**Product**
A remote-controlled toy robot for children of six and up. It has a coin bank in its head and a tray that fits to its chest. It looks like a stocky tracked robot with big lit eyes and ears. The handset and the USB lead are separate jobs.

**Who and why**
We sell toys online under our own brand. Families want a companion that serves a drink, saves coins and answers back. Most returns in this group are limbs broken in the post or by twisting, and dead drives.

**What it must do**
- Drive at 0.2 m/s or more and turn on the spot, also with 250 g on the tray.
- Play 1.1 h on a charge, driving half the time; recharge within 2 h from 5 V USB.
- Take coins up to 30 mm across and 3 mm thick, notice each one, and hold a dozen, up to 200 g, under lock. No coin may reach the electrics.
- Arms that pose over at least 80° and a head that turns at least 40° each way. Both hold their position.
- Speak, record, and answer claps and a touch on the head.

**Limits**
- With arms lowered and the tray off: 190 mm wide, 160 mm deep, 290 mm high.
- 650 g, without coins and load.
- Dry rooms; level, smooth floors and tables; hair and crumbs.

**Abuse**
- 10 N push or pull on any limb or ear.
- A wheel held by hand must not ruin the drive.
- 0.8 m drop in its carton. The buyer adds only the tray.
- Our returns desk must be able to open and repair it.

**Standards**
EN 71-1, ASTM F963, IEC 62115. The battery is reached only with a tool, and the screws stay with their cover.

**Volume**
100,000 a year.

**Maker**
A toy factory with moulding, a tool room, printing, sewing and assembly lines. Its suppliers cover electronics, batteries, motors, wire and sheet metal parts, die castings, springs, fasteners, foam and packaging.

**Design reasoning**

**What the loads ask**

I plan on a 500 g robot whose centre of mass lies 13 mm behind its middle and 112 mm up (an estimate, to be tested). Wheels stand 32 mm ahead of and behind the middle. Three cases decide the base:

- Empty: the rear wheels carry 4.9 N × 45/64 = 3.4 N.
- 250 g on the tray, 30 mm ahead of the front axle: the rear keeps (4.9 × 45 − 2.45 × 30)/64 = 2.3 N and the front takes 5.1 N.
- 200 g of coins in the head: the centre moves to 22 mm behind the middle and 136 mm up. The robot then starts to tip back at about 4°.

**1. Looks like tracks, runs on wheels**

Real belts would stretch, come off and leave pinch points open to hair and fingers. Each pod is therefore a rigid shell with tread ribs, and hides one driven and one free wheel, both 30 mm across. Its skirt clears the floor by 3 mm.

The rear wheels drive. Front drive would be left with about 1 N on its tyres when the bank is full; rear drive keeps 2.3 N even with the tray loaded.

A full bank can tip the robot back, and the skirt alone would touch the floor only at 13°, with the weight already past it. Each pod shell therefore has a round heel at both ends, 17.5 mm beyond the axle and 1 mm off the floor. The heels touch at 3.3°, while the weight is still 3 mm ahead of the rear wheels, so the robot drops back onto all four. Resting on its heels it has 20 mm of footing behind a centre of mass 136 mm up, and tips over at about 8°.

To turn on the spot, the front wheels must skid sideways. They are hard HDPE barrels (friction about 0.2), and the driven wheels have TPE tyres (about 0.6). With the tray loaded the skid takes 0.2 × 5.1 × 64 = 65 N mm, and the tyres can give 0.6 × 2.3 × 66 = 91 N mm.

**2. Three gear stages behind a standard motor**

That turn needs about 7.4 mN m at each wheel. A 130-size motor gives 0.8 mN m at 7,000 rpm. Two stages, 13.5:1 together, would give only 8.7 mN m, at 0.8 m/s. Three stages, 8:30, 10:36 and 10:37, make 50:1. That gives 0.8 × 50 × 0.9³ = 29 mN m at 140 rpm, or 0.22 m/s.

The motor lies across the pod, and its tail reaches into a round boss on the inner face. All shafts lie in one line, so one gear case serves both sides.

The driver limits each motor to 0.6 A, which makes 76 mN m at the wheel. That puts 76/9.25 = 8.2 N on the last pair of teeth, 2.8 mm wide: about 17 MPa with a form factor of 0.35, against a yield of about 65 MPa for acetal. The controller stops a motor that has been held for a second.

**3. Arms and head move by hand**

Motors here would add mass and drain, and each would need a clutch against twisting. Instead:

- **Shoulder.** A 15 mm spigot turns in the torso. An acetal ring with three sprung leaves clicks into 36 notches, 10° apart. Two lugs in curved slots end the 90° travel. At the stop, 10 N on the claw puts 10 × 84/(2 × 12) = 35 N on each lug. Pulled sideways, it loads the ring's screw with about 60 N, under 2 MPa on its thread in the ABS.
- **Neck.** A hollow collar carries the head, and a greased silicone O-ring gives the friction: 25 N × 0.4 × 15 mm = 0.15 N m. A lug stops the head at 45° each way. The collar's 24 mm bore passes the wires.

**4. A bank that is a closed room**

The head sits on the neck, so coins can't leave through its floor. A drawer pulls out at the back. The rear shell forms the bank's floor and sides, and a plate at the seam shuts its front, so coins stay off the boards even with the drawer out.

The slot is 3.5 mm wide and flares inward. Coins pass two light sensors and slide down a 50° ramp into the drawer. The drawer holds about 54 cm³; twelve of the largest coins are 25 cm³. They can't lie side by side, though, and pile 12 × 3 = 36 mm high in a drawer 30 mm deep. A key turns a cam behind the head's wall, which it overlaps by nearly 3 mm; its hold against prising is to be tested.

**5. A tray that clicks in and pulls out**

The tray's tongue runs 16 mm into a blind socket in the chest. Its two sprung edges click in, and should let go at about 6 N. With 250 g on the dish, the ribbed tongue bends under about 91 N mm. With a section of 28 mm⁴ that makes 7 MPa. A flap closes the socket when the tray is out, and the end wall and roof lip behind it keep posted coins out of the torso.

**6. One cell, reached by screwdriver**

A 3.7 V, 0.4 Ah pouch holds 1.48 Wh, or 1.14 h at an estimated 1.3 W, with almost nothing to spare for ageing. It is rated for 2 A; both motors held draw 1.6 A with the rest. It sits behind a door in the back with two captive M2.5 screws, whose nuts are trapped between the torso halves. A 1.5 A resettable fuse follows.

**7. Wires that cross only one moving joint**

Two wires run to each motor through a 7.5 mm bore in the hip, which doesn't move. Eight run up the neck to the face board, which feeds the ears, the touch foil and the coin sensor. The arms have none. On the main board only the two motors share a plug type, and their pin-out is the same.

**Making**

- Shells: ABS, injection moulded, with 0.7° of draft on most outer walls. Torso, head and arms split so that socket, neck seat, ear windows and coin slot open onto a seam; most then need no slide.
- Pod shell, twin-wheel cover and both arm halves: one shape each for left and right.
- Gears, detent rings, lock cam, key and drive wheels: moulded acetal, for wear and spring.
- Face diffuser and ear light rings: milky polycarbonate.
- Drive axles: 2 mm stainless wire, cut and knurled.
- Boards: FR4, reflowed.
- Bought: motors, cell and its connector, leads, speaker, microphone, switch, pins, O-rings, foam pads, foil, nuts and screws.

**Assembly and service**

1. Press the pinions on the motors and the output gears on the axles. Fill and close the gear cases, press on the tyred wheels and push in the motors.
2. Screw the twin-wheel cover to each pod shell from inside. Fit drive and support wheel to each pod cover, lead the wires up, and close the pod with five screws.
3. Cement the arm halves and close the red shells over them.
4. Screw a leg and an arm to each torso shell. Two pegs clock the leg.
5. Put switch, microphone, speaker and main board in the left shell.
6. Build the face, chute and ears into the head's front, lay in the neck, and screw on the rear with the bank.
7. Seat neck, flap and nuts, plug in, and close the torso with four screws from the right. Raise the right arm to reach the last.
8. Fit the cell and its door.

Screws close every shell, so the returns desk can reach each board and drive. Only the black arms are cemented, and they are replaced whole.

**Check against the brief**

- Speed 0.2 m/s: 0.22 by calculation at 3.7 V; to be tested on a nearly empty cell. If it falls short there, as it would in proportion below 3.4 V, the gearing must be made faster.
- Turning with 250 g: to be tested. The margin is 91 against 65 N mm on smooth floors; rugs may defeat it.
- 1.1 h of play: to be tested. Driving half the time leaves only 0.04 A for lamps and sound; non-stop driving gives about 0.7 h. The speaker alone can take 0.1 A, so its share must be kept small, or the cell must grow.
- Charging in 2 h: to be tested; 0.4 Ah at 0.4 A takes 1 h plus the taper.
- Coins: 30 × 3 mm fits the slot. Sensing and a dozen coins are to be tested, since a heap may need shaking level; a flat pile of the largest stands 6 mm above the drawer, which must become deeper. 200 g is carried, but makes the robot top-heavy: speeding up over 0.4 s uses 3.2° of the 4° at which the front wheels lift. Beyond that the heels hold it up to about 8° by calculation, to be tested with 200 g of coins; the heels may gather crumbs.
- Coins off the electrics: met, by the closed bank, whose slits round the chute are at most 0.35 mm, and the blind socket.
- Arms 80°, head 40°: met, 90° and 45°. Holding is to be tested. The neck's friction varies with the mouldings, and a stiff one may turn the robot with the head. Even the planned 150 N mm all but equals the wheels' grip, 0.6 × 3.4 × 66 + 0.2 × 1.5 × 64 = 154 N mm, so the O-ring needs less squeeze.
- Speech, recording, claps and touch: speaker, microphone and foil provided, but the boards' circuits aren't in the model yet; to be tested.
- Size: met, 170 × 139 × 255 mm with the tray off, against 190 × 160 × 290.
- Mass 650 g: to be weighed. The plan is 500 g; a sum over the pieces comes nearer 570 g, without the tray.
- 10 N on limbs and ears: under 2 MPa on the shoulder's screw thread; lugs, legs and ears are still to be worked out, and all to be tested.
- Held wheel, carton drop, hair and crumbs: to be tested. The gears are closed in, but the axles have no seals; if hair gets in, each needs a felt washer. The carton is still to be designed.
- Only the tray to add: met.
- Opening for repair: met.
- Captive battery screws: met, a 2.5 mm thread behind a 2.2 mm hole. The rest of the standards: to be tested.
- 100,000 a year: the processes suit it; cost not worked.

design.py (build123d, millimetres) builds the pieces and their assembly, and ends with product, the parts list, where each made piece names the folder of its shop programs. Its other words: bodies: what moves as one, the first standing still; joins: how the copies of a body hold; joints: a tree, each at 0 in the pose drawn; stops: copies that meet at the end of a range; couples: gears, screws, belts and cables; rolls: how it runs on the floor; cables: drawn only; order: each copy with the way it comes from, and how far; show: about six seconds of the product at work; along: threaded on before the wire is fixed; beside: lies by the product; bends: pressed aside as the other moves; yearly: how many are made in a year; spec: the ratings, loads, sizes and flows of such a product; drives: what moves each axis; tools: tool points with their payload. Part 1 of 3:

FILE: design.py
"""Remote-controlled toy robot with a coin bank in its head and a tray socket in its chest."""
from functools import cache
from math import acos, cos, degrees, pi, radians, sin, sqrt, tan

from build123d import *

# The robot faces -y and +x is its left. Pods and torso are drawn as seen from the left, with z outward;
# arm pieces with x along the arm; head pieces as seen from the front, with z forward from the seam.

# Mouldings and screws
WALL, RIB, DRAFT, PLAY = 1.6, 1.1, 0.7, 0.1
SEAM_WALL, LAP_WIDTH, LAP_DEPTH, PIN_DRAFT, NOTCH_DRAFT = 2.1, 0.95, 1.2, 0.55, 3
SCREW_D, SCREW_L, PILOT, CLEAR, BOSS, WELL = 2.6, 8, 2.1, 2.9, 5.2, 5.5
SMALL_D, SMALL_L, SMALL_PILOT, SMALL_CLEAR, SMALL_BOSS = 2.2, 6.5, 1.75, 2.5, 4.6
CORNER_R, ROOT_R = 0.8, 0.6  # inside corners between walls, and at the roots of ribs
SOCKET_DEPTH = 1  # a boss enters its well's end by this much

# Pods and legs
POD_R, POD_HALF, POD_Z, POD_EDGE = 29, 28, 33, 7
POD_IN, POD_SEAM, POD_CROWN, POD_OUT, COVER_EDGE = 34, 42, 59.5, 79, 5
LEG_R, LEG_Z, LEG_FLANK, LEG_ROOT, LEG_OUT, LEG_EDGE = 18.5, 80.3, 27.5, 50, 75.5, 3.5
SKIRT = [(47, 3), (51.5, 20)]
SKIRT_OUT = 73
LEG_BORDER, LEG_RECESS = 4.8, 0.4
TREAD_ANGLES, TREAD_LENGTH, TREAD_R, TREAD_HIGH = (-30, 2, 34, 66), 19, 2.8, 1.1
HEEL_Y, HEEL_R, HEEL_LOW, HEEL_THICK = 49.5, 5.5, 1, 3
POD_STUDS = [(s * 9.7, z) for s in (1, -1) for z in (16, 52.5)]
LEG_STUDS = [(18, 66.5), (-18, 66.5)]
STUD_R = 1.9
HUB_HALF, HUB_R, HUB_FLAT, HUB_OUT, HUB_HOLE = 27.5, 22, 16.5, 85, 12
BAR_OFFSET, BAR_WIDTH, BAR_OUT = 10.7, 8.8, 83
HUB_SLOT_R, HUB_SLOT_WIDTH, HUB_SLOT_START, HUB_SLOT_ARC = 10.5, 2.4, -22, 72
HUB_LINE_R, HUB_LINE_START, HUB_LINE_ARC = 14.4, 28, 88
HUBS = [(HUB_HALF, POD_Z), (-HUB_HALF, POD_Z)]
HUB_SCREWS, HUB_SEAT = [(0, POD_Z + BAR_OFFSET), (0, POD_Z - BAR_OFFSET)], 74.5
TRACK_SCREWS, LEG_SCREWS, POD_SEAT = [(0, 13), (45, 42), (-45, 42)], [(12.5, 76), (-12.5, 76)], 64
POD_SCREWS = TRACK_SCREWS + LEG_SCREWS
HIP_Z, HIP_HALF, HIP_BORE, HIP_SEAT = 89, 8.5, 7.5, 30  # the bore passes a motor's plug
HIP_SCREW_D, HIP_SCREW_L, HIP_PILOT, HIP_CLEAR = 2.9, 13, 2.3, 3.2
HIP_PEG_D, HIP_PEG_L, HIP_PLAY, HIP_BOSS_END, HIP_RIB_FOOT = 5.8, 1.5, 0.06, 47, (18, 60)
HIP_SCREWS = [(HIP_HALF, HIP_Z), (-HIP_HALF, HIP_Z)]
DOME_D, DOME_END, NUB_D, NUB_END = 28, 20, 9.5, 18.3
DISH_R, DISH_FLAT, DISH_END, DISH_HUB, DISH_HUB_END = 21.5, 17.5, 30.8, 11, 29

# Wheels
WHEEL_R, WHEEL_Y, WHEEL_OUT, WHEEL_WINDOW = 15, 32, 70, 26.4
ROLLER_IN, ROLLER_END_R = 47, 13.8
ROLLER_PIN_D, ROLLER_PIN_L, ROLLER_PIN_IN = 3, 40, 35.8
WHEEL_IN, RIM_R, RIM_RIDGE, TYRE_STRETCH = 62, 12, 0.5, 0.4

# Gear train, from the motor to the axle; all its shafts lie in one line
MODULE, SHIFT, ADDENDUM, BACKLASH, PRESSURE = 0.5, 0.4, 0.9, 0.1, 20
STAGES = [(8, 30), (10, 36), (10, 37)]
SECOND_Y = MODULE * sum(STAGES[2]) / 2
FIRST_Y = SECOND_Y + MODULE * sum(STAGES[1]) / 2
MOTOR_Y = FIRST_Y + MODULE * sum(STAGES[0]) / 2
TRAIN_LEAN = 30
SHAFT_D, SHAFT_RUN, SHAFT_SEAT, SHAFT_PRESS = 2, 2.1, 2.05, 1.96
MOTOR_D, MOTOR_FLATS, MOTOR_L, MOTOR_NOSE, MOTOR_SHAFT, MOTOR_TAIL, MOTOR_TAIL_L = 20.1, 15.1, 25, 6.15, 9.4, 10, 2.3  # the standard FA-130 motor
MOTOR_EDGE = 0.8  # the drawn edge of its can
MOTOR_FACE, CASE_R, CASE_WALL, CASE_TOP, SLEEVE_END = 49, 11.7, 1.4, 59.2, 40
GEAR_IN, GEAR_OUT, GEAR_FACE, THRUST_PLAY = 52.1, 58.7, 2.8, 0.2
PIN_L, PIN_IN, AXLE_L, AXLE_IN, CASE_PILOT = 10, 50, 23, 47, 6.4
LID_SCREWS, CASE_SCREWS = [(13.2, 14), (-13.2, 14)], [(15, 26), (-15, 26)]

# Torso
TORSO_HALF, TORSO_TOP, TORSO_FLOOR, TORSO_EDGE = 32.5, 155.5, 80.5, 5
CHEST_Y, CHEST_LEAN, CHEST_LOW, CHIN_Y, BROW_R, CHEST_R, CHIN_R = -29.5, 3.5, 103, -14, 8, 16, 7
STEP_Y, STEP_Z, BACK_Y, DOOR_EDGE_Y, DOOR_Y, DOOR_EDGE = 47.3, 77.7, 61, 67.5, 72, 3
RELIEF = 0.4
SIDE_SWEEP = [(4, 135), (24, 134.5), (37, 127), (43, 112)]
HIP_PAD = (-13, 24, 81.4, 102)
HIP_RIBS, HIP_RIB_TIP = [(-4.5, 112), (4.5, 112), (13, 107)], 22.5  # each rib's place and top
SIDE_PANEL, PANEL_TABS = (44.7, 53.5, 104.5, 127.7), (107, 125)
GRIP_PANEL = (55.3, 96, 135.3)
GRIP_RIBS, GRIP_LOW, GRIP_HIGH = (58.6, 62.8, 67), 100.5, 132
YOKE_LINE_Z = 140
GRILLE, GRILLE_RINGS, GRILLE_HOLE = (31, 111.5), (5, 10), 1.7
MIC, MIC_HOLE = (21, 89), 2.4
SWITCH, SWITCH_SLOT, SWITCH_TRAVEL = (44.5, 135.5), (5.6, 10), 4
TORSO_SCREWS = [(46, 149), (-10.5, 149), (42, 90.5), (-13.5, 104)]
TORSO_SEAT = 12
SOCKET_Z, SOCKET_WIDTH, SOCKET_HIGH = 118.7, 24.6, 7.8
SOCKET_Y = CHEST_Y + (TORSO_TOP - SOCKET_Z) * tan(radians(CHEST_LEAN))
FLAP_PIVOT, FLAP_PIN, FLAP_RANGE, TONGUE_HIGH, TONGUE_L, TONGUE_RISE = (2.3, 2), 1.8, 100, 3.4, 16, 1.5
FLOOR_START, SIDE_GUIDE, LEAD_IN, LEAD_ANGLE = 2.4, (8, 9.8), 1.8, 30  # in the socket
SOCKET_FLOOR, SOCKET_ROOF, SOCKET_FRONT, ROOF_START, ROOF_LIP = (-1.85, 0.1), (TONGUE_HIGH + 0.05, TONGUE_HIGH + 2), -1.9, 7.2, 9  # its walls at their roots
CLIP_THICK, CLIP_SLOT, CLIP_NUB = 1.6, 1.3, 0.65  # the tongue's two catches
SPEAKER_D, SPEAKER_HIGH, SPEAKER_SEAT, CLAMP_HALF = 27, 5, 30, 17
CLAMP_SCREWS = [(GRILLE[0] + s * CLAMP_HALF, GRILLE[1]) for s in (1, -1)]
SPEAKER_PAD, CELL_PAD, FOAM_SQUEEZE = (12, 6, 2), (30, 4, 12), 0.3
CLAMP_SEAT = SPEAKER_SEAT - SPEAKER_HIGH - SPEAKER_PAD[2] * (1 - FOAM_SQUEEZE)
MIC_D, MIC_HIGH = 7.5, 4
SWITCH_SEAT, SWITCH_PITCH = 24.5, 15
SWITCH_SCREWS = [(SWITCH[0], SWITCH[1] + s * SWITCH_PITCH / 2) for s in (1, -1)]
MAIN_SEAT, MAIN_THICK = 15, 1.2
MAIN_OUTLINE = [(-2, 83), (35.5, 83), (35.5, 97), (57, 97), (57, 143), (-2, 143)]
MAIN_SCREWS = [(31, 88), (31, 138.5), (3, 103), (53, 101.5)]
USB_Y, USB_WINDOW = 18, (12.5, 8, 17)
CELL, CELL_Z, CELL_LEAD_Z = (42, 6, 20.5), 116.5, 133  # a 602040 pouch with its protection board taped on
CELL_PLUG, CELL_PLUG_X = (14, 4.5, 7.8), 13
DOOR_SCREWS, NUT_BLOCK, NUT_Y, DOOR_SEAT = (142, 91), (6, 9, 66.3), 60.6, 67.8
DOOR_SCREW_D, DOOR_SCREW_L, DOOR_THREAD_L, DOOR_NECK, DOOR_HOLE = 2.5, 8, 3, 1.8, 2.2  # captive screws

# Arms
SHOULDER, ARM_X, ARM_DROOP, ARM_RANGE = (4, 132), 54, 40, 90
TURRET_R, TURRET_END, BARREL_R, BARREL_GAP = 19, 41, 17.5, 0.3
CAP_STRAIGHT, CAP_END, CAP_STUD_R, CAP_STUD_TURN = 7, 20.5, 13.5, -10
BAND_R, BAND_IN, BAND_HALF = 18.6, 16, 8
LINK_HALF, LINK_DEEP, LINK_BACK = 8.2, 9, -15.6
FOREARM, FOREARM_HALF, FOREARM_DEEP, FOREARM_EDGE = (25, 49.2), (12.6, 15.7), 13.4, 3
FOREARM_PANEL, FOREARM_PANEL_HALF, FOREARM_PANEL_HIGH = (28.5, 47.6), (7.3, 8.9), 1.2
ZIGZAG = [(31, -4), (36.5, -3.8), (42, 4.4), (46, 4.8)]
WRIST_R, WRIST_START, WRIST_RIM, WRIST_END = 17.6, 49.4, 52.4, 57.5
UPPER_FINGER = [(52, 7.5), (74.5, 7.5), (78, 12.8), (72.5, 19), (57, 19), (52, 14.5)]
LOWER_FINGER = [(52, -7.5), (52, -14.5), (58, -19.3), (80, -19.3), (85, -12.5), (79.5, -7.5)]
FINGER_DEEP, ARM_WALL = 6.5, 1.3
FINGER_PEGS, PEG_D = [(69, 13.2), (75, -13.4)], 2.4
SHOULDER_SCREWS, FOREARM_SCREW, FOREARM_SEAT = [(11, 0), (-11, 0)], (37, 0), 2
SPIGOT_D, SLEEVE_IN, STOP_R, STOP_D = 15, 36, 12, 4.4
DETENTS, DETENT_ROOT, DETENT_TIP, DETENT_WIDE, LEAF, LEAF_ARC, NOSE_R = 36, 17.2, 16.6, 4, 1.6, 48, 1.2
KEY_R, KEY_SIZE = 5.1, (2.2, 3)

# Neck and head
HEAD_Y, HEAD_HALF, HEAD_LOW, HEAD_TOP, HEAD_CORNER, HEAD_CROWN_R, HEAD_DRAFT = 23, 42.3, 161.5, 243, 19, 400, 0.8
HEAD_WALL = 1.9
FACE_FRONT, FACE_Z, FACE_R, FACE_RIM, FACE_THICK = 39, 203, 205, 2, 1.7
NAPE_DEPTH, NAPE_LEAN, NAPE_ROUND = 46.3, 6.3, 17
NAPE_TAPERS, NAPE_INSETS = (0.8, 0.9, 0.1), (12, 10, 16.5)  # at the sides, the crown and the chin
NECK_D = 32
JOURNAL_D, NECK_BORE, NECK_KEY, NECK_FLANGE, NECK_RING, NECK_RANGE = 28, 24, 3, 1.6, 2, 45
LUG_R, LUG_HALF, LUG_THICK = 21.5, 4, 3
NECK_SQUEEZE = 0.2  # of the O-ring at the seam; the draft of the head's floor makes it 0.33 on average
EYES, EYE_D, PUPIL_D = [(20.6, 210.3), (-20.6, 210.3)], 27, 20.1
SMILE_Z, SMILE_R, SMILE_WIDTH, SMILE_ARC = 186.5, 9.2, 1.9, 164
BULKHEAD, BULKHEAD_THICK, DIFFUSER_THICK, LAMP_WINDOW = 27, 1.4, 1.3, 24.6
FACE_SCREWS = [(s * x, z) for s in (1, -1) for x, z in ((12, 232), (20, 180))]
GATE_ROOM, GATE_TAB, TAB_DRAFT = 0.7, (8, 2), 4  # left free over a gate's stub, and the tab that takes the face panel's gate
DIFFUSER = [(24, 174.5), (24, 188), (35.3, 203), (35.3, 218), (16, 236)]
FACE_BOARD, FACE_BOARD_SEAT, LAMP_BOARD_THICK = [(9, 178), (9, 187), (29, 187), (29, 222)], 19.5, 1
FACE_BOARD_SCREWS = [(25, 191), (-25, 191), (0, 218.5)]
HEAD_SCREWS = [(s * 28.5, z) for s in (1, -1) for z in (172, 232.5)]
EAR_Z, EAR_R, EAR_BACK, EAR_RIM, EAR_STEP_R, EAR_STEP, EAR_OUT = 209, 26.4, 42.2, 46.5, 22.5, 47.2, 48.8
FIN_R, FIN_L, FIN_ANGLE, FIN_OUT = 14.1, 48.3, 41.4, 45.8
GLOW_R, GLOW_WIDTH, GLOW_BRIDGE = 17.4, 4.4, 3.4
EAR_SCREW_R, EAR_SEAT, EAR_LOBE_R, EAR_RIB_HALF = 22.9, 37.5, 5.2, 3.7
EAR_TUBE_R, EAR_TUBE_WALL, GLOW_THICK, GLOW_LEG_R = 21.5, 1.4, 1.2, 9
EAR_PAD_R, EAR_PADS = 24.8, {16: 41.55, 131: 41.35, 196: 42, 311: 41.75}  # at each angle, the height of the head's side
COIN_SLOT, SLOT_FLARE, CHUTE_BACK, CHUTE_HALF = (32, 3.5), 25, 0.2, 24.4
CHUTE_SCREWS, CHUTE_POSTS = [(20, 229.5), (-20, 229.5)], [(13.5, 183), (-13.5, 183)]
RAMP_TOP, RAMP_LOW, RAMP_ANGLE, RAMP_REACH, RAMP_HALF = 226, 212.6, 50, 9.5, 20.9
SENSORS, SENSOR_WINDOW, SENSOR_SEAT = [(5.5, 232.5), (-5.5, 232.5)], 4.6, 2.5
SENSOR_BOARD, SENSOR_SCREWS = [(13, 228), (13, 232.6), (22.8, 232.6), (22.8, 239.4)], [(19.5, 236), (-19.5, 236)]
DRAWER_HALF, DRAWER_LOW, DRAWER_TOP, DOOR_TOP, DRAWER_FRONT, DRAWER_WALL = 23.5, 180, 211, 228.5, -0.3, 1.3
DOOR_PLAY, BANK_WALL, GUIDE_IN = 0.25, 2.2, 21.3  # the bank's walls and guides at their roots
LOCK_Z, LOCK_D, LOCK_HEAD = 218.5, 15, 3.8
LOCK_SHANK, LOCK_RING, LOCK_SQUARE, CAM_THICK, CAM_HUB, CAM_REACH = 9, 1.5, 5, 2, 12, 13.2
LOCK_SQUEEZE, CAM_LIFT, CAM_RAMP = 0.3, 0.4, 0.6
KEYWAY, KEY_BOW = (2.8, 5.8, 3.8), 7
FOIL = (30, 16, 0.1)

# Places of the boards' sockets, in each board's own drawing
MAIN_SOCKETS = {"cell": (-50.5, 129.5), "switch": (-41, 138.5), "head": (-13, 138.5), "left motor": (-3.5, 87.5), "right motor": (-3.5, 95),
                "speaker": (-44, 102), "microphone": (-52, 116)}
FACE_SOCKETS = {"head": (0, 199), "left ear": (21, 199), "right ear": (-21, 199), "coin sensor": (12, 217), "foil": (-12, 217)}
SENSOR_SOCKET = (0, 234)
MAIN_PITCH, MAIN_MOUTH, LAMP_PITCH, LAMP_MOUTH = 2, 5, 1, 2.6  # of the sockets' pins, and their height over the board
OTHER_SERIES = {"switch": (2.5, 7), "speaker": (1.25, 4.2), "microphone": (LAMP_PITCH, LAMP_MOUTH)}  # JST XH, Molex PicoBlade and JST SH; the rest are JST PH
POWER_WIRE, SIGNAL_WIRE, WIRE_BEND = 0.9, 0.7, 3.6  # bends in diameters

TRAY_R, TRAY_HIGH, TRAY_REACH, TRAY_BEAD = 33.4, 11, 34.6, (0.7, 1.8)


def slope(angle):
    return tan(radians(angle))


def both_sides(points):
    return [*points, *((-x, y) for x, y in points[::-1])]


def level(z):
    return Plane.XY.offset(z)


def cone(at, d, z0, z1, draft=DRAFT):
    """A round body that is d across at z1 and widens toward z0."""
    foot, high = Plane((*at, z0), z_dir=(0, 0, z1 - z0)), abs(z1 - z0)
    return Solid.make_cone(d / 2 + high * slope(draft), d / 2, high, foot) if draft else Solid.make_cylinder(d / 2, high, foot)


def block(x0, x1, y0, y1, z0, z1):
    (x0, x1), (y0, y1), (z0, z1) = sorted((x0, x1)), sorted((y0, y1)), sorted((z0, z1))
    return Solid.make_box(x1 - x0, y1 - y0, z1 - z0, Plane((x0, y0, z0)))


def posts(places, d, root, tip, draft=DRAFT):
    add([cone(at, d, root, tip, draft) for at in places])


def holes(places, d, mouth, floor, draft=0):
    add([cone(at, d, mouth, floor, draft) for at in places], mode=Mode.SUBTRACT)


def drafted(sketch, root, tip, draft=DRAFT, mode=Mode.ADD):
    """Extrudes a sketch from the height root to the height tip, toward which it narrows."""
    bodies = []
    for face in (level(root) * sketch).faces():
        if draft:
            rim = face.outer_wire()
            narrow = rim.offset_2d(-abs(tip - root) * slope(draft), kind=Kind.INTERSECTION)
            bodies.append(Solid.make_loft([rim, Pos(0, 0, tip - root) * narrow], ruled=True))
        else:
            bodies.append(Solid.extrude(face, (0, 0, tip - root)))
    if mode != Mode.PRIVATE:
        add(bodies, mode=mode)
    return bodies[0]


def pilot_holes(places, d, mouth, floor):
    """Holes for thread-forming screws: d across halfway down the thread, with a lead-in."""
    way = 1 if floor > mouth else -1
    holes(places, d - 2 * (abs(floor - mouth) - 3) * slope(PIN_DRAFT), mouth, floor, PIN_DRAFT)
    holes(places, d - 0.2, mouth, mouth + way * 0.6, 30)


def screw_bosses(places, root, tip, d=BOSS, pilot=PILOT, floor=None):
    """Bosses for thread-forming screws, cored down to the wall."""
    posts(places, d, root, tip)
    pilot_holes(places, pilot, tip, root + (0.3 if tip > root else -0.3) if floor is None else floor)


def well_bores(places, mouth, seat):
    """The way of each screw, from the mouth of its well down to the seat of its boss."""
    floor = seat - WALL if seat > mouth else seat + WALL
    return [body for at in places for body in (cone(at, WELL, mouth, floor), cone(at, CLEAR, floor, seat, 0))]


def screw_wells(places, face, seat, mouth=None):
    """Wells in an outer face for screws whose bosses end at seat, each in a socket."""
    way = 1 if seat > face else -1
    posts(places, WELL + 2 * RIB, face + way * 0.5, seat + way * SOCKET_DEPTH)
    holes(places, BOSS + 2 * PLAY, seat + way * SOCKET_DEPTH, seat, 5)
    add(well_bores(places, face if mouth is None else mouth, seat), mode=Mode.SUBTRACT)


def panel(x0, x1, y0, y1, r=0):
    with BuildSketch() as s:
        with Locations(((x0 + x1) / 2, (y0 + y1) / 2)):
            RectangleRounded(abs(x1 - x0), abs(y1 - y0), r) if r else Rectangle(abs(x1 - x0), abs(y1 - y0))
    return s.sketch


def outline(points, r=0, inset=0):
    with BuildSketch() as s:
        Polygon(*points, align=None)
        if inset:
            offset(amount=-inset, kind=Kind.INTERSECTION)
        if r:
            fillet(s.vertices(), r)
    return s.sketch


def disc(r):
    with BuildSketch() as s:
        Circle(r)
    return s.sketch


def stadium(a, b, d):
    with BuildSketch() as s:
        SlotArc(Edge.make_line(a, b), d)
    return s.sketch


def arc_band(at, r, width, start, arc, round_ends=False):
    """A stretch of a ring, from the angle start."""
    with BuildSketch() as s:
        if round_ends:
            SlotArc(Edge.make_circle(r, Plane((*at, 0)), start, start + arc), width)
        else:
            with BuildLine():
                outer, inner = (CenterArc(at, r + w * width / 2, start, arc) for w in (1, -1))
                Line(outer @ 0, inner @ 0)
                Line(outer @ 1, inner @ 1)
            make_face()
    return s.sketch


def turned(points, axis=Axis.Z):
    """A body of revolution from (radius, height) points; a list of two points is an arc through the first."""
    with BuildPart() as p:
        with BuildSketch(Plane.XZ):
            with BuildLine():
                last = points[0]
                for step in [*points[1:], points[0]]:
                    ThreePointArc(last, *step) if isinstance(step, list) else Line(last, step)
                    last = step[-1] if isinstance(step, list) else step
            make_face()
        revolve(axis=axis)
    return p.part


def crown(r, rim, top):
    """The arc of a spherical cap, from its rim to the axis."""
    ball = (r * r + (top - rim) ** 2) / (2 * (top - rim))
    return [(r / 2, top - ball + sqrt(ball * ball - r * r / 4)), (0, top)]


def top_edges(body, way=1):
    return body.faces().sort_by(Axis.Z)[-1 if way > 0 else 0].edges()


def rounded_end(body, edge, way=1):
    return body.fillet(edge, top_edges(body, way))


def rounded_prism(sketch, root, tip, edge, draft=DRAFT):
    return rounded_end(drafted(sketch, root, tip, draft, Mode.PRIVATE), edge, tip - root)


def inside_corners(body, edges=None):
    """Those of the body's edges at which two faces meet in a sharp inside corner."""
    edges, first, corners = set(body.edges() if edges is None else edges), {}, ShapeList()
    for face in body.faces():
        for edge in (e for e in face.edges() if e in edges):
            normal = face.normal_at(edge @ 0.5)
            if first.setdefault(edge, normal).cross(normal).dot(edge % 0.5) > 0.5:
                corners.append(edge)
    return corners


def round_roots(builder, r=ROOT_R):
    """Rounds the inside corners along which the feature added last meets the rest."""
    fillet(inside_corners(builder.part, builder.edges(Select.NEW)), r)


# ---------------------------------------------------------------- pods and legs

def on_train(x, y):
    """Where a point of the gear case lies in the pod."""
    spot = Vector(x, y).rotate(Axis.Z, TRAIN_LEAN)
    return WHEEL_Y + spot.X, WHEEL_R + spot.Y


MOTOR_AT = on_train(0, MOTOR_Y)
AXLES = [(WHEEL_Y, WHEEL_R), (-WHEEL_Y, WHEEL_R)]
RIM_INSET = (POD_CROWN - POD_SEAM) * slope(DRAFT)
POD_ROOM = RIM_INSET + 1.4


def track_outline(inset=0):
    return stadium((-POD_HALF, POD_Z), (POD_HALF, POD_Z), 2 * (POD_R - inset))


def leg_outline(inset=0):
    with BuildSketch() as s:
        with BuildLine():
            crown = CenterArc((0, LEG_Z), LEG_R - inset, LEG_FLANK, 180 - 2 * LEG_FLANK)
            foot = (crown @ 0).X + ((crown @ 0).Y - LEG_ROOT) * slope(LEG_FLANK)
            Polyline(crown @ 1, (-foot, LEG_ROOT), (foot, LEG_ROOT), crown @ 0)
        make_face()
    return s.sketch


def skirt_outline(inset=0):
    return outline(both_sides(SKIRT), inset=inset)


@cache
def pod_room(inset, wall):
    with BuildPart() as p:
        add(rounded_prism(track_outline(inset), POD_SEAM, POD_OUT - wall, POD_EDGE - wall))
        add(rounded_prism(leg_outline(inset), POD_SEAM, LEG_OUT - wall, LEG_EDGE - wall))
        drafted(skirt_outline(inset), POD_SEAM, SKIRT_OUT - wall)
    return p.part


def tread_ribs():
    half = TREAD_LENGTH / 2 - TREAD_R
    r = TREAD_R - half * slope(1.5)
    mid = (r * sqrt(0.5), half + r * sqrt(0.5))
    rib = turned([(0, -half - r), [(mid[0], -mid[1]), (r, -half)], (TREAD_R, 0), (r, half), [mid, (0, half + r)]])
    spots = [polar(POD_R + TREAD_HIGH - TREAD_R, a) for a in TREAD_ANGLES]
    return [Pos(s * (POD_HALF + y), POD_Z + z, POD_CROWN) * Rot(0, 0, 90 + 90 * s) * rib for s in (1, -1) for y, z in spots]


def heels():
    """Round feet just off the floor, which catch the robot when a full bank tips it back."""
    r, half = HEEL_R, HEEL_THICK / 2
    heel = turned([(0, -half), (r - 0.8, -half), [(r, 0), (r - 0.8, half)], (0, half)])
    return [Pos(s * HEEL_Y, HEEL_LOW + r, POD_CROWN) * Rot(0, 0, 90 + 90 * s) * heel for s in (1, -1)]


def wheel_windows():
    return [drafted(panel(y - WHEEL_WINDOW / 2, y + WHEEL_WINDOW / 2, 0, 6.5), POD_SEAM, WHEEL_OUT + 0.7, 2.5, Mode.PRIVATE) for y, _ in AXLES]


def make_pod_shell():
    """Outer shell of a pod and its leg; one shape serves both sides. It parts at the middle of the tread ribs."""
    with BuildPart() as p:
        add(rounded_prism(leg_outline(), POD_CROWN, LEG_OUT, LEG_EDGE))
        drafted(leg_outline(LEG_BORDER), LEG_OUT, LEG_OUT - LEG_RECESS, 30, Mode.SUBTRACT)
        add(rounded_prism(track_outline(), POD_CROWN, POD_OUT, POD_EDGE))
        drafted(skirt_outline(), POD_CROWN, SKIRT_OUT)
        for shape in (track_outline(), leg_outline(), skirt_outline()):
            drafted(shape, POD_CROWN, POD_SEAM)
        add([*tread_ribs(), *heels()])
        for studs, face in ((POD_STUDS, POD_OUT), (LEG_STUDS, LEG_OUT - LEG_RECESS)):
            with Locations(*((*at, face - 0.7) for at in studs)):
                Sphere(STUD_R)
        posts(HUBS, HUB_HOLE - 2 * PLAY - 0.2, POD_OUT - 1, HUB_OUT - 0.6)
        add(pod_room(POD_ROOM, WALL), mode=Mode.SUBTRACT)
        holes(HUBS, HUB_HOLE - 3.2, POD_OUT - WALL, HUB_OUT - 0.6 - WALL, DRAFT)
        add(wheel_windows(), mode=Mode.SUBTRACT)
        posts(AXLES, 6, POD_OUT - 1, WHEEL_OUT + 0.4)
        holes(AXLES, ROLLER_PIN_D + 2 * PLAY, WHEEL_OUT, ROLLER_PIN_IN + ROLLER_PIN_L + 0.3)
        holes(AXLES, ROLLER_PIN_D + 2 * PLAY, WHEEL_OUT + 0.4, WHEEL_OUT + 1, 30)
        screw_bosses(TRACK_SCREWS, POD_OUT - WALL + 0.3, POD_SEAT)
        screw_bosses(LEG_SCREWS, LEG_OUT - WALL + 0.3, POD_SEAT)
        posts(HUB_SCREWS, SMALL_BOSS + 2.6, POD_OUT - 1, HUB_SEAT - WALL)  # cups for the twin-wheel cover
        holes(HUB_SCREWS, SMALL_BOSS + 2 * PLAY, POD_OUT, HUB_SEAT, DRAFT)
        holes(HUB_SCREWS, SMALL_CLEAR, HUB_SEAT, HUB_SEAT - WALL)
    return p.part


def cover_body(inset, wall, seam=POD_SEAM):
    with BuildPart() as p:
        add(rounded_prism(track_outline(inset), seam, POD_IN + wall, COVER_EDGE - wall))
        add(rounded_prism(leg_outline(inset), seam, POD_IN + wall, LEG_EDGE - wall))
    return p.part


def cover_dishes(wall):
    """Two dished wheel shapes on the inner face."""
    r, flat, face, end = DISH_R - wall / 2, DISH_FLAT - wall / 3, POD_IN + wall, DISH_END + wall
    dish = turned([(0, face + 0.5), (r, face + 0.5), (r, face), [((r + flat) / 2 + 0.4, (face + end) / 2 - 0.5), (flat, end)], (0, end)])
    return [Pos(*at) * dish for at in HUBS]


@cache
def over_cover(wall):
    """All that lies within the cover's face, set in by so much."""
    return block(-2 * POD_R, 2 * POD_R, 0, LEG_Z + LEG_R, POD_IN + wall, POD_OUT).fuse(*cover_dishes(wall))


def cover_posts(places, d, tip):
    add([cone(at, d, DISH_END, tip) & over_cover(WALL - 0.3) for at in places])


@cache
def make_pod_cover_left():
    """Inner cover of a pod. It carries the drive, whose motor reaches into the round boss."""
    lip, floor, front, rear = POD_ROOM + PLAY, POD_IN + WALL, AXLES[1:], AXLES[:1]
    tail, (on_dish, on_floor) = MOTOR_FACE - MOTOR_L - 3 * PLAY, (on_train(*at) for at in CASE_SCREWS)
    with BuildPart() as p:
        add(cover_body(RIM_INSET, 0))
        add([*cover_dishes(0), rounded_end(cone(MOTOR_AT, DOME_D, POD_IN + 1, DOME_END), 1.2, -1)])
        fillet(inside_corners(p.part).filter_by_position(Axis.Z, DOME_END, POD_IN + PLAY), CORNER_R)
        drafted(skirt_outline(RIM_INSET), POD_SEAM, POD_SEAM - 1.4)
        round_roots(p, 0.5)
        for shape in (track_outline(lip), leg_outline(lip)):  # lip
            drafted(shape, POD_SEAM, POD_SEAM + LAP_DEPTH, 3)
        for at, d, end in ((MOTOR_AT, NUB_D, NUB_END), *((hub, DISH_HUB, DISH_HUB_END) for hub in HUBS)):
            add(rounded_end(cone(at, d, POD_IN + 1, end), 0.6, -1))
            round_roots(p, 0.5)
        add([cover_body(lip + LAP_WIDTH, WALL, POD_SEAM + LAP_DEPTH), *cover_dishes(WALL)], mode=Mode.SUBTRACT)
        add(rounded_end(cone(MOTOR_AT, DOME_D - 2 * WALL, floor, DOME_END + WALL), CORNER_R, -1), mode=Mode.SUBTRACT)
        cover_posts(rear, NUB_D, MOTOR_FACE - 3 * PLAY)  # carries the gear case at the axle
        add(cone(*rear, CASE_PILOT - PLAY, MOTOR_FACE, DISH_END) & over_cover(WALL), mode=Mode.SUBTRACT)
        posts([MOTOR_AT], MOTOR_TAIL + 3, DOME_END + 1, tail)  # seat for the tail boss of an FA-130 motor, and room for the end of its shaft
        round_roots(p)
        holes([MOTOR_AT], MOTOR_TAIL + 3 * PLAY, tail, tail - MOTOR_TAIL_L, DRAFT)
        holes([MOTOR_AT], MOTOR_TAIL + 2 * PLAY, tail, tail - 0.5, 30)
        holes([MOTOR_AT], NUB_D - 2 * WALL, tail, NUB_END + 1.2, DRAFT)
        # hip: the two screw bosses enter the torso as pegs, which clock the leg; ribs lead the screws' pull into the rim and to the wells that tie the shell on
        holes([(0, HIP_Z)], HIP_BORE, floor, POD_IN, DRAFT)
        for s, boss, well in zip((1, -1), HIP_SCREWS, LEG_SCREWS):
            drafted(stadium(well, (s * HIP_RIB_FOOT[0], HIP_RIB_FOOT[1]), 1.4), floor - 0.3, POD_SEAM + 2)
            round_roots(p)
            posts([boss], HIP_PEG_D, floor - 0.3, HIP_BOSS_END)
            add(rounded_prism(Pos(*boss) * disc(HIP_PEG_D / 2), POD_IN, POD_IN - HIP_PEG_L, 0.4))
            rim = Vector(0, LEG_Z) + (Vector(boss) - Vector(0, LEG_Z)).normalized() * (LEG_R - 2.6)
            drafted(stadium(boss, rim, 2), floor - 0.3, POD_SEAM - 1)
            drafted(stadium(boss, well, 1.7), floor - 0.3, HIP_BOSS_END - 0.3)
        pilot_holes(HIP_SCREWS, HIP_PILOT, POD_IN - HIP_PEG_L, HIP_BOSS_END)
        cover_posts([on_dish, on_floor], BOSS, MOTOR_FACE)  # for the gear case
        pilot_holes([on_dish], PILOT, MOTOR_FACE, DISH_END + WALL)
        pilot_holes([on_floor], PILOT, MOTOR_FACE, floor)
        cover_posts(front, 6, ROLLER_IN - 0.4)
        holes(front, ROLLER_PIN_D + PLAY, ROLLER_IN, ROLLER_PIN_IN, PIN_DRAFT)
        holes(front, ROLLER_PIN_D + 2 * PLAY, ROLLER_IN - 0.4, ROLLER_IN - 1, 30)
        cover_posts(POD_SCREWS, WELL + 2 * RIB, POD_SEAT + SOCKET_DEPTH)  # screw wells
        holes(POD_SCREWS, BOSS + 2 * PLAY, POD_SEAT + SOCKET_DEPTH, POD_SEAT, 5)
        add(well_bores(POD_SCREWS, DISH_END, POD_SEAT), mode=Mode.SUBTRACT)
    return p.part


def make_pod_cover_right():
    return mirror(make_pod_cover_left(), Plane.XY)


def hub_cover_body(wall):
    """Two dished wheel shapes and the two bars that join them."""
    r, flat, top, foot = HUB_R - wall, HUB_FLAT - wall / 3, HUB_OUT - wall, POD_OUT - wall
    dish = turned([(0, foot), (r + wall * 0.1, foot), [(r - 1.7 + wall / 4, top - 2.2 + wall / 2), (flat, top)], (0, top)])
    with BuildPart() as p:
        add([Pos(*at) * dish for at in HUBS])
        for _, z in HUB_SCREWS:
            half = BAR_WIDTH / 2 - wall
            add(rounded_prism(panel(-HUB_HALF + 8, HUB_HALF - 8, z - half, z + half, 2.6), foot, BAR_OUT - wall, 2 - wall, 3))
    return p.part


def hub_slots():
    return [arc_band(at, HUB_SLOT_R, HUB_SLOT_WIDTH, HUB_SLOT_START + 120 * k, HUB_SLOT_ARC) for at in HUBS for k in range(3)]


def make_twin_wheel_cover():
    with BuildPart() as p:
        add(hub_cover_body(0))
        add(hub_cover_body(1.4), mode=Mode.SUBTRACT)
        holes(HUBS, HUB_HOLE + 0.2, POD_OUT, HUB_OUT + 0.01, 1)
        for slot in hub_slots():
            drafted(slot, HUB_OUT, HUB_OUT - 2, 0, Mode.SUBTRACT)
        for at in HUBS:
            for k in range(3):
                drafted(arc_band(at, HUB_LINE_R, 0.9, HUB_LINE_START + 120 * k, HUB_LINE_ARC), HUB_OUT, HUB_OUT - 0.4, 0, Mode.SUBTRACT)
        screw_bosses(HUB_SCREWS, BAR_OUT - 1.1, HUB_SEAT, SMALL_BOSS, SMALL_PILOT)
    return p.part


# ---------------------------------------------------------------- drive

def gear_outline(teeth, shift, turn=0):
    """Involute teeth, each flank one arc; a tooth stands on +y unless turned by so many pitches."""
    pitch_r, alpha = MODULE * teeth / 2, radians(PRESSURE)
    base, tip, root = pitch_r * cos(alpha), pitch_r + MODULE * (ADDENDUM + shift), pitch_r - MODULE * (1.2 - shift)
    involute = lambda a: tan(a) - a
    thick = MODULE * (pi / 2 + 2 * shift * tan(alpha)) - BACKLASH / 2
    half = lambda r: degrees(thick / (2 * pitch_r) + involute(alpha) - involute(acos(min(base / r, 1))))
    low = max(base, root)
    radii = (low, low + 0.45 * (tip - low), tip)
    with BuildSketch() as s:
        with BuildLine():
            for k in range(teeth):
                a, b = (90 + 360 * (k + turn + n) / teeth for n in (0, 1))
                for side in (-1, 1):
                    ThreePointArc(*(polar(r, a + side * half(r)) for r in radii))
                    if root < low:
                        Line(polar(root, a + side * half(low)), polar(low, a + side * half(low)))
                Line(polar(tip, a - half(tip)), polar(tip, a + half(tip)))
                Line(polar(root, a + half(low)), polar(root, b - half(low)))
        make_face()
    return s.sketch


def shaft_hole(d, z0, z1):
    holes([(0, 0)], d, z0, z1)
    holes([(0, 0)], d, z0, z0 + 0.3, 30)
    holes([(0, 0)], d, z1, z1 - 0.3, 30)


def make_motor_pinion():
    top = GEAR_IN + GEAR_FACE + 0.6
    with BuildPart() as p:
        drafted(gear_outline(STAGES[0][0], SHIFT, 0.5), GEAR_IN - 0.5, top, 0)
        holes([(0, 0)], SHAFT_PRESS, GEAR_IN - 0.5, top)
    return p.part


def cluster(wheel, pinion, face, end):
    """A wheel at the height face, with the next stage's pinion on it."""
    shoulder = face + GEAR_FACE * (1 if end > face else -1)
    with BuildPart() as p:
        drafted(gear_outline(wheel, -SHIFT), face, shoulder, 0)
        drafted(gear_outline(pinion, SHIFT, 0.5), shoulder, end, 0)
        holes([(0, 0)], SHAFT_RUN, face, end)
    return p.part


def make_first_cluster_gear():
    return cluster(STAGES[0][1], STAGES[1][0], GEAR_IN, GEAR_OUT)


def make_second_cluster_gear():
    return cluster(STAGES[1][1], STAGES[2][0], GEAR_OUT, GEAR_IN)


def make_output_gear():
    with BuildPart() as p:
        drafted(gear_outline(STAGES[2][1], -SHIFT), GEAR_IN, GEAR_IN + GEAR_FACE, 0)
        posts([(0, 0)], 4.3, GEAR_IN + GEAR_FACE, GEAR_OUT)
        shaft_hole(SHAFT_PRESS, GEAR_IN, GEAR_OUT)
    return p.part


def make_drive_axle():
    """Hard-drawn wire, knurled under the output gear and under the wheel; the crests stay under the size of the lid's bore."""
    with BuildPart() as p:
        with BuildSketch(level(AXLE_IN)):
            Circle(SHAFT_D / 2)
        extrude(amount=AXLE_L)
        chamfer(p.edges().filter_by(GeomType.CIRCLE), 0.3)
    return p.part


def case_outline(inset=0):
    return stadium((0, 0), (0, MOTOR_Y), 2 * (CASE_R - inset))


def motor_outline(grow=0):
    with BuildSketch() as s:
        Circle(MOTOR_D / 2 + grow)
        Rectangle(2 * MOTOR_D, MOTOR_FLATS + 2 * grow, mode=Mode.INTERSECT)
    return s.sketch


PINS = [(0, FIRST_Y), (0, SECOND_Y)]


def make_gear_case():
    """Symmetric about the line of its shafts, so that it serves both pods; its sleeve and nose bore take an FA-130 motor."""
    floor, thrust, motor = MOTOR_FACE + WALL, GEAR_IN - THRUST_PLAY, Pos(0, MOTOR_Y)
    with BuildPart() as p:
        drafted(case_outline(), MOTOR_FACE, CASE_TOP)
        drafted(stadium(*CASE_SCREWS, 7), MOTOR_FACE, floor)
        posts(LID_SCREWS, BOSS, MOTOR_FACE, CASE_TOP)
        add(rounded_prism(case_outline(CASE_WALL), CASE_TOP, floor, CORNER_R), mode=Mode.SUBTRACT)
        drafted(motor * motor_outline(1.4), MOTOR_FACE, SLEEVE_END)
        add(rounded_prism(motor * motor_outline(0.2), SLEEVE_END, MOTOR_FACE, ROOT_R), mode=Mode.SUBTRACT)
        holes([(0, MOTOR_Y)], MOTOR_NOSE + PLAY, MOTOR_FACE, floor)
        posts([(0, 0), *PINS], 4.6, floor, thrust)
        add(rounded_prism(disc(CASE_PILOT / 2), MOTOR_FACE, AXLE_IN - 0.5, 0.5))
        shaft_hole(SHAFT_RUN, AXLE_IN - 0.5, thrust)
        holes(PINS, SHAFT_SEAT, thrust, PIN_IN)
        holes(PINS, SHAFT_SEAT, thrust, thrust - 0.3, 30)
        pilot_holes(LID_SCREWS, PILOT, CASE_TOP, floor)
        holes(CASE_SCREWS, CLEAR, MOTOR_FACE, floor)
    return p.part


def make_gear_case_lid():
    top, thrust = CASE_TOP + WALL, GEAR_OUT + THRUST_PLAY
    with BuildPart() as p:
        drafted(case_outline(0.12), CASE_TOP, top)
        drafted(stadium(*LID_SCREWS, BOSS + 0.8), CASE_TOP, top)
        for at, start in (((0, 0), 200), ((0, MOTOR_Y), 20)):  # pilot lips
            drafted(arc_band(at, CASE_R - CASE_WALL - PLAY - 0.5, 1, start, 140), CASE_TOP, CASE_TOP - 1.4, 3)
        posts([(0, 0), *PINS], 4.6, CASE_TOP, thrust)
        posts([(0, 0), *PINS], 4.6, top, WHEEL_IN - 0.4)
        shaft_hole(SHAFT_RUN, thrust, WHEEL_IN - 0.4)
        holes(PINS, SHAFT_SEAT, thrust, PIN_IN + PIN_L + 0.3)
        holes(PINS, SHAFT_SEAT, thrust, thrust + 0.3, 30)
        holes(LID_SCREWS, CLEAR, CASE_TOP, top)
    return p.part


def tyre_seat(r):
    """A rim with a ridge round its middle, which keeps the tyre from walking off in turns."""
    mid = (WHEEL_IN + WHEEL_OUT) / 2
    return [(r - 0.05, WHEEL_IN), (r, mid - 1.2), (r + RIM_RIDGE, mid - 0.5), (r + RIM_RIDGE, mid + 0.5), (r, mid + 1.2), (r - 0.05, WHEEL_OUT)]


def make_drive_wheel():
    web = (WHEEL_IN + WHEEL_OUT) / 2
    with BuildPart() as p:
        add(turned([(0, WHEEL_IN), (2.6, WHEEL_IN), (2.8, web - 0.8), (RIM_R - 1.7, web - 0.8), (RIM_R - 1.5, WHEEL_IN), *tyre_seat(RIM_R),
                    (RIM_R - 1.5, WHEEL_OUT), (RIM_R - 1.7, web + 0.8), (2.8, web + 0.8), (2.6, WHEEL_OUT), (0, WHEEL_OUT)]))
        shaft_hole(SHAFT_PRESS, WHEEL_IN, WHEEL_OUT)
    return p.part


def make_tyre():
    with BuildPart() as p:
        add(turned([*tyre_seat(RIM_R - TYRE_STRETCH)[::-1], (WHEEL_R - 0.8, WHEEL_IN), [(WHEEL_R, (WHEEL_IN + WHEEL_OUT) / 2), (WHEEL_R - 0.8, WHEEL_OUT)]]))
    return p.part


def make_support_wheel():
    """A hard, slippery barrel that skids sideways in turns."""
    mid, r = (ROLLER_IN + WHEEL_OUT) / 2, ROLLER_END_R
    with BuildPart() as p:
        add(turned([(0, ROLLER_IN), (3, ROLLER_IN), (3.15, mid - 0.8), (r - 1.55, mid - 0.8), (r - 1.4, ROLLER_IN), (r, ROLLER_IN), [(WHEEL_R, mid), (r, WHEEL_OUT)],
                    (r - 1.4, WHEEL_OUT), (r - 1.55, mid + 0.8), (3.15, mid + 0.8), (3, WHEEL_OUT), (0, WHEEL_OUT)]))
        for end in (ROLLER_IN, WHEEL_OUT):
            holes([(0, 0)], ROLLER_PIN_D + 2 * PLAY, end, mid, PIN_DRAFT)
    return p.part


# ---------------------------------------------------------------- torso

def torso_outline(inset, back):
    chest_low = (CHEST_Y + (TORSO_TOP - CHEST_LOW) * slope(CHEST_LEAN), CHEST_LOW)
    with BuildSketch() as s:
        add(outline([(CHEST_Y, TORSO_TOP), chest_low, (CHIN_Y, TORSO_FLOOR), (back + inset, TORSO_FLOOR), (back + inset, TORSO_TOP)], inset=inset))
        for corner, r in zip(s.vertices().sort_by(Axis.X)[:3], (BROW_R, CHEST_R, CHIN_R)):
            fillet(s.vertices().sort_by_distance(corner)[0], r - inset)
    return s.sketch


@cache
def torso_body(inset, corner=0):
    """The left half of the torso, smaller by inset: chest and waist, and the deeper pack at the back. corner rounds the step and the back."""
    side, back = (size - inset * WALL / SEAM_WALL for size in (TORSO_HALF, BACK_Y))
    with BuildPart() as p:
        drafted(torso_outline(inset, back), 0, side)
        fillet(top_edges(p).sort_by(Axis.X)[:-1], TORSO_EDGE - inset)
        pack = drafted(panel(STEP_Y + inset, back, STEP_Z + inset, CHEST_LOW), 0, side, mode=Mode.PRIVATE)
        pack = pack.fillet(TORSO_EDGE - inset, top_edges(pack).sort_by(Axis.Y)[:1])
        add(pack.fillet(corner, top_edges(pack).sort_by(Axis.X)[:1]) if corner else pack)
        if corner:
            fillet(top_edges(p).sort_by(Axis.X)[-1:], corner)
    return p.part


def side_relief():
    """The field behind the shoulder that lies a little lower than the rest of the side."""
    with BuildSketch() as s:
        with BuildLine():
            Spline(*SIDE_SWEEP[1:], tangents=((1, 0), (0.12, -1)))
            Polyline(SIDE_SWEEP[-1], (STEP_Y - 0.3, STEP_Z), (SIDE_SWEEP[0][0], STEP_Z), *SIDE_SWEEP[:2])
        make_face()
    return s.sketch


def grip_ribs(places):
    for y in places:
        drafted(stadium((y, GRIP_LOW), (y, GRIP_HIGH), 2.4), TORSO_HALF - 0.5, TORSO_HALF + 0.6, 25)


def detent_star():
    """The notches' roots are rounded less than the noses that click into them."""
    star = outline([Vector(SHOULDER) + polar((DETENT_ROOT, DETENT_TIP)[k % 2], 180 * k / DETENTS) for k in range(2 * DETENTS)]).face()
    return star.fillet_2d(CORNER_R, star.vertices().sort_by_distance(SHOULDER)[DETENTS:])


def stop_slots():
    """Two curved slots in which the lugs of the shoulder run; their ends are its stops."""
    return [arc_band(SHOULDER, STOP_R, STOP_D + 2 * PLAY, ARM_DROOP - ARM_RANGE + a, ARM_RANGE, True) for a in (90, 270)]


def inner_rib(shape, tip=0.0, draft=0.55):
    """A rib that stands on the side wall and ends at the height tip; shape is its root."""
    add(drafted(shape, TORSO_HALF - 1, tip, draft, Mode.PRIVATE) & torso_body(WALL - 0.3))


def chest_place():
    """The middle of the tray socket: x into the chest, y up along it."""
    return Pos(SOCKET_Y, SOCKET_Z) * Rot(0, 0, CHEST_LEAN)


def socket_floor():
    """The tray's tongue runs in a little downhill, so that the tray stands level once its play is taken up"""
    return chest_place() * Pos(FLOOR_START, 0.15 - SOCKET_HIGH / 2) * Rot(0, 0, -CHEST_LEAN - TONGUE_RISE)


def socket_section():
    """Floor, end wall and roof with its lead-in and upright lip: a coin posted past the flap stays out of the torso"""
    (under, floor), (roof, over), rise = SOCKET_FLOOR, SOCKET_ROOF, LEAD_IN * slope(LEAD_ANGLE)
    end, knee = TONGUE_L - FLOOR_START + GATE_ROOM, ROOF_START + LEAD_IN
    back = end + floor - under
    with BuildSketch() as s:
        Polygon((SOCKET_FRONT, under), (back, under), (back, over), (knee, over), (knee, ROOF_LIP), (ROOF_START, ROOF_LIP), (ROOF_START, roof + rise),
                (knee, roof), (end, roof), (end, floor), (SOCKET_FRONT, floor), align=None)
        fillet([*s.vertices().group_by(Axis.X)[-2], s.vertices().sort_by_distance((knee, over))[0]], ROOT_R)
        fillet(s.vertices().group_by(Axis.X)[-1], ROOT_R + back - end)
    return s.sketch


def neck_seat(grow):
    with BuildSketch() as s:
        Circle(JOURNAL_D / 2 + grow)
        add(panel(-NECK_KEY / 2 - grow, NECK_KEY / 2 + grow, -NECK_D / 2 + 0.6 - grow, NECK_D / 2 - 0.6 + grow))
    return s.sketch


def nut_block(z):
    half, high, face = NUT_BLOCK
    return drafted(panel(BACK_Y - 1, face, z - high / 2, z + high / 2), 0, half, mode=Mode.PRIVATE)


def nut_pocket(z):
    """Half of a pocket for an M2.5 nut, and of the way for its screw."""
    with BuildPart() as p:
        with BuildSketch(Plane.YZ.offset(NUT_Y - PLAY)):
            with Locations((z, 0)):
                RegularPolygon(2.6, 6, major_radius=False, rotation=30)
        extrude(amount=2 + 2 * PLAY)
        add(Solid.make_cylinder(CLEAR / 2, 9, Plane((BACK_Y - 2.5, z, 0), z_dir=(1, 0, 0))))
    return p.part


def cell_ribs():
    low, high = (CELL_Z + s * (CELL[2] / 2 + 0.3) for s in (-1, 1))
    return [drafted(panel(BACK_Y - 1, BACK_Y + CELL[1], z, z + way * 1.8), 0, CELL[0] / 2, 0.55, Mode.PRIVATE) for z, way in ((low, -1), (high, 1))]


def torso_notches():
    """Open to the seam: the tray socket, and the seat of the neck collar, the way of the cell's lead and the nuts' pockets"""
    socket = drafted(chest_place() * panel(-1, SEAM_WALL + ROOT_R + PLAY, -SOCKET_HIGH / 2, SOCKET_HIGH / 2), 0, SOCKET_WIDTH / 2, mode=Mode.PRIVATE)
    neck = Pos(HEAD_Y, TORSO_TOP - 3) * Rot(-90, 0, 0) * Rot(0, 0, 90) * drafted(neck_seat(PLAY), 0, 4, 0, Mode.PRIVATE)
    lead = drafted(panel(BACK_Y - 3, BACK_Y + CELL[1] + 1, CELL_LEAD_Z - 3.5, CELL_LEAD_Z + 3.5), 0, 3, 3, Mode.PRIVATE)
    return [socket, neck, lead, *map(nut_pocket, DOOR_SCREWS)]


def usb_notch():
    half = USB_WINDOW[0] / 2 + 0.6
    return drafted(panel(USB_Y - half, USB_Y + half, TORSO_FLOOR - 2, TORSO_FLOOR + 3.5), 0, USB_WINDOW[2], 3, Mode.PRIVATE)

@cache
def torso_half():
    """What both torso shells share, drawn as the left one."""
    inside, chest, floor = TORSO_HALF - WALL, chest_place(), socket_floor()
    hip_pad = rounded_prism(panel(*HIP_PAD, 2), TORSO_HALF - TORSO_EDGE + 0.5, POD_IN, 0.7, 1.5)
    turret = rounded_end(cone(SHOULDER, 2 * TURRET_R, inside, TURRET_END), 0.6)
    with BuildPart() as p:
        add([torso_body(0), hip_pad, turret])
        fillet(inside_corners(p.part), ROOT_R)
        relief = drafted(side_relief(), TORSO_HALF + 1, TORSO_HALF - RELIEF, 0, Mode.PRIVATE) - hip_pad - turret
        yoke_line = rounded_prism(panel(CHEST_Y - 1, SHOULDER[0], YOKE_LINE_Z - 0.4, YOKE_LINE_Z + 0.4), TORSO_HALF + 2, TORSO_HALF - 0.3, 0.35, 0) - turret
        grip_field = rounded_prism(panel(GRIP_PANEL[0], BACK_Y + 5, *GRIP_PANEL[1:], 2), TORSO_HALF + 1, TORSO_HALF - 0.3, ROOT_R, 0)
        add([rounded_end(relief, ROOT_R, -1), yoke_line, grip_field], mode=Mode.SUBTRACT)
        grip_ribs(GRIP_RIBS[:1])
        round_roots(p, 0.5)
        drafted(panel(*SIDE_PANEL, 1.2), TORSO_HALF - 0.5, TORSO_HALF + 0.9, 15)
        round_roots(p, 0.5)
        for z in PANEL_TABS:
            drafted(panel(SIDE_PANEL[1] - 1, GRIP_PANEL[0] - 0.1, z - 1, z + 1, 0.5), TORSO_HALF - 0.5, TORSO_HALF + 0.5, 15)
        for rib in (*cell_ribs(), *map(nut_block, DOOR_SCREWS)):
            add(rib)
            round_roots(p)
        add(torso_body(SEAM_WALL, CORNER_R), mode=Mode.SUBTRACT)
        # hip: ribs from the floor up the side, a seat for each screw, a hole for the leg's rear peg and a slot for its front one
        for y, top in HIP_RIBS:
            inner_rib(panel(y - 0.8, y + 0.8, TORSO_FLOOR, top), HIP_RIB_TIP)
            round_roots(p)
        posts(HIP_SCREWS, HIP_PEG_D + 2.8, inside + 0.3, HIP_SEAT)
        holes([(0, HIP_Z)], HIP_BORE, POD_IN, inside - 2, DRAFT)
        holes(HIP_SCREWS, HIP_CLEAR, POD_IN, HIP_SEAT)
        for seat in (Pos(*HIP_SCREWS[0]) * disc((HIP_PEG_D + HIP_PLAY) / 2), stadium(*((-HIP_HALF + s * 0.15, HIP_Z) for s in (1, -1)), HIP_PEG_D + HIP_PLAY)):
            add(rounded_prism(seat, POD_IN, POD_IN - HIP_PEG_L - PLAY, 0.5), mode=Mode.SUBTRACT)
        # shoulder bearing, detent teeth and stop slots
        run_out = cone(SHOULDER, 2 * DETENT_TIP - 1, inside, TURRET_END - WALL - CORNER_R, 25)
        add(drafted(detent_star(), inside, TURRET_END - WALL, 0.55, Mode.PRIVATE) & run_out, mode=Mode.SUBTRACT)
        add(rounded_end(cone(SHOULDER, 2 * DETENT_TIP - 0.6, inside, TURRET_END - WALL), CORNER_R), mode=Mode.SUBTRACT)
        posts([SHOULDER], SPIGOT_D + 3.2, TURRET_END - 1, SLEEVE_IN)
        round_roots(p, 0.4)
        holes([SHOULDER], SPIGOT_D + 2 * PLAY, TURRET_END, SLEEVE_IN, DRAFT)
        for slot in stop_slots():
            drafted(slot, TURRET_END, TURRET_END - WALL, 0, Mode.SUBTRACT)
        # tray socket: its walls, a side guide that ties floor and roof together and takes the tongue's catch, and the flap's pivot
        inner_rib(floor * socket_section())
        round_roots(p)
        inner_rib(floor * panel(SOCKET_FRONT, sum(SIDE_GUIDE) / 2, *SOCKET_ROOF), SOCKET_WIDTH / 2 + 2.2)
        inner_rib(floor * panel(*SIDE_GUIDE, -1, TONGUE_HIGH + 1.4), SOCKET_WIDTH / 2)
        inner_rib(chest * panel(0.5, FLAP_PIVOT[0] + 2.3, FLAP_PIVOT[1] - 1.9, FLAP_PIVOT[1] + 2.3), SOCKET_WIDTH / 2)
        ahead_of_catch = inside_corners(p.part).filter_by_position(Axis.X, CHEST_Y, (floor * Pos(sum(SIDE_GUIDE) / 2, 0)).position.X)
        fillet([e for e in ahead_of_catch if abs((e % 0.5).Z) > 0.9 and e.length > 10 and abs(e.center().Y - SOCKET_Z) < SOCKET_HIGH], ROOT_R)
        holes([tuple((chest * Pos(*FLAP_PIVOT)).position)[:2]], FLAP_PIN + 2 * PLAY, SOCKET_WIDTH / 2 - 0.5, SOCKET_WIDTH / 2 + 6, PIN_DRAFT)
        add(torso_notches(), mode=Mode.SUBTRACT)
    return p.part


def torso_lap(inset, inner=SEAM_WALL):
    """A band along the seam over the brow and under the chin."""
    with BuildSketch() as s:
        add(torso_outline(inset, BACK_Y + 5))
        add(torso_outline(inner, BACK_Y + 9), mode=Mode.SUBTRACT)
        for gap in ((CHEST_Y - 1, 0, SOCKET_Z - 8, SOCKET_Z + 8), (HEAD_Y - 18, HEAD_Y + 18, SOCKET_Z, TORSO_TOP + 1),
                    (USB_Y - 9, BACK_Y + 20, STEP_Z, SOCKET_Z), (BACK_Y - 4, BACK_Y + 20, STEP_Z, TORSO_TOP + 1)):
            add(panel(*gap), mode=Mode.SUBTRACT)
    return s.sketch


def grille_holes():
    return [GRILLE, *(tuple(Vector(GRILLE) + polar(r, 45 * k))[:2] for r in GRILLE_RINGS for k in range(8))]


def switch_slot():
    return panel(SWITCH[0] - SWITCH_SLOT[0] / 2, SWITCH[0] + SWITCH_SLOT[0] / 2, SWITCH[1] - SWITCH_SLOT[1] / 2, SWITCH[1] + SWITCH_SLOT[1] / 2)


def make_torso_left():
    """The shell that carries the electrics."""
    inside, root = TORSO_HALF - WALL, TORSO_HALF - WALL + 0.3
    with BuildPart() as p:
        add(torso_half())
        drafted(torso_lap(SEAM_WALL - LAP_WIDTH), 0, -LAP_DEPTH, 0)
        screw_bosses(TORSO_SCREWS, root, TORSO_SEAT)
        screw_bosses(MAIN_SCREWS, root, MAIN_SEAT, SMALL_BOSS, SMALL_PILOT)
        screw_bosses(CLAMP_SCREWS, root, CLAMP_SEAT, SMALL_BOSS, SMALL_PILOT, inside + 0.2)
        screw_bosses(SWITCH_SCREWS, root, SWITCH_SEAT, SMALL_BOSS, SMALL_PILOT, inside + 0.2)
        posts([GRILLE], SPEAKER_D + 3.2, root, SPEAKER_SEAT - 2.5)  # speaker seat
        holes([GRILLE], SPEAKER_D + 3 * PLAY, SPEAKER_SEAT - 2.5, SPEAKER_SEAT, DRAFT)
        holes([GRILLE], SPEAKER_D - 3, SPEAKER_SEAT, inside)
        holes(grille_holes(), GRILLE_HOLE, POD_IN + 1, inside)
        posts([MIC], MIC_D + 2.4, root, inside - MIC_HIGH)  # microphone pocket
        holes([MIC], MIC_D, inside - MIC_HIGH, inside, DRAFT)
        holes([MIC], MIC_HOLE, POD_IN + 1, inside)
        drafted(switch_slot(), TORSO_HALF, inside, 0, Mode.SUBTRACT)
        add(usb_notch(), mode=Mode.SUBTRACT)
    return p.part


def make_torso_right():
    """The shell that closes the torso, with four screw wells."""
    with BuildPart() as p:
        add(torso_half())
        for y, z in TORSO_SCREWS[:2]:  # webs that join the upper wells to the roof
            inner_rib(panel(y - 3, y + 3, z, TORSO_TOP))
        drafted(torso_lap(SEAM_WALL - LAP_WIDTH - 0.02, SEAM_WALL + 0.3), 0, LAP_DEPTH + PLAY, 0, Mode.SUBTRACT)
        screw_wells(TORSO_SCREWS, TORSO_HALF - RELIEF, -TORSO_SEAT, POD_IN + 1)
        # tongue that closes the left shell's notch up to the charging window
        drafted(panel(USB_Y - USB_WINDOW[0] / 2, USB_Y + USB_WINDOW[0] / 2, TORSO_FLOOR + PLAY, TORSO_FLOOR + SEAM_WALL - PLAY), 0, -USB_WINDOW[1])
        mirror(about=Plane.XY, mode=Mode.REPLACE)
    return p.part
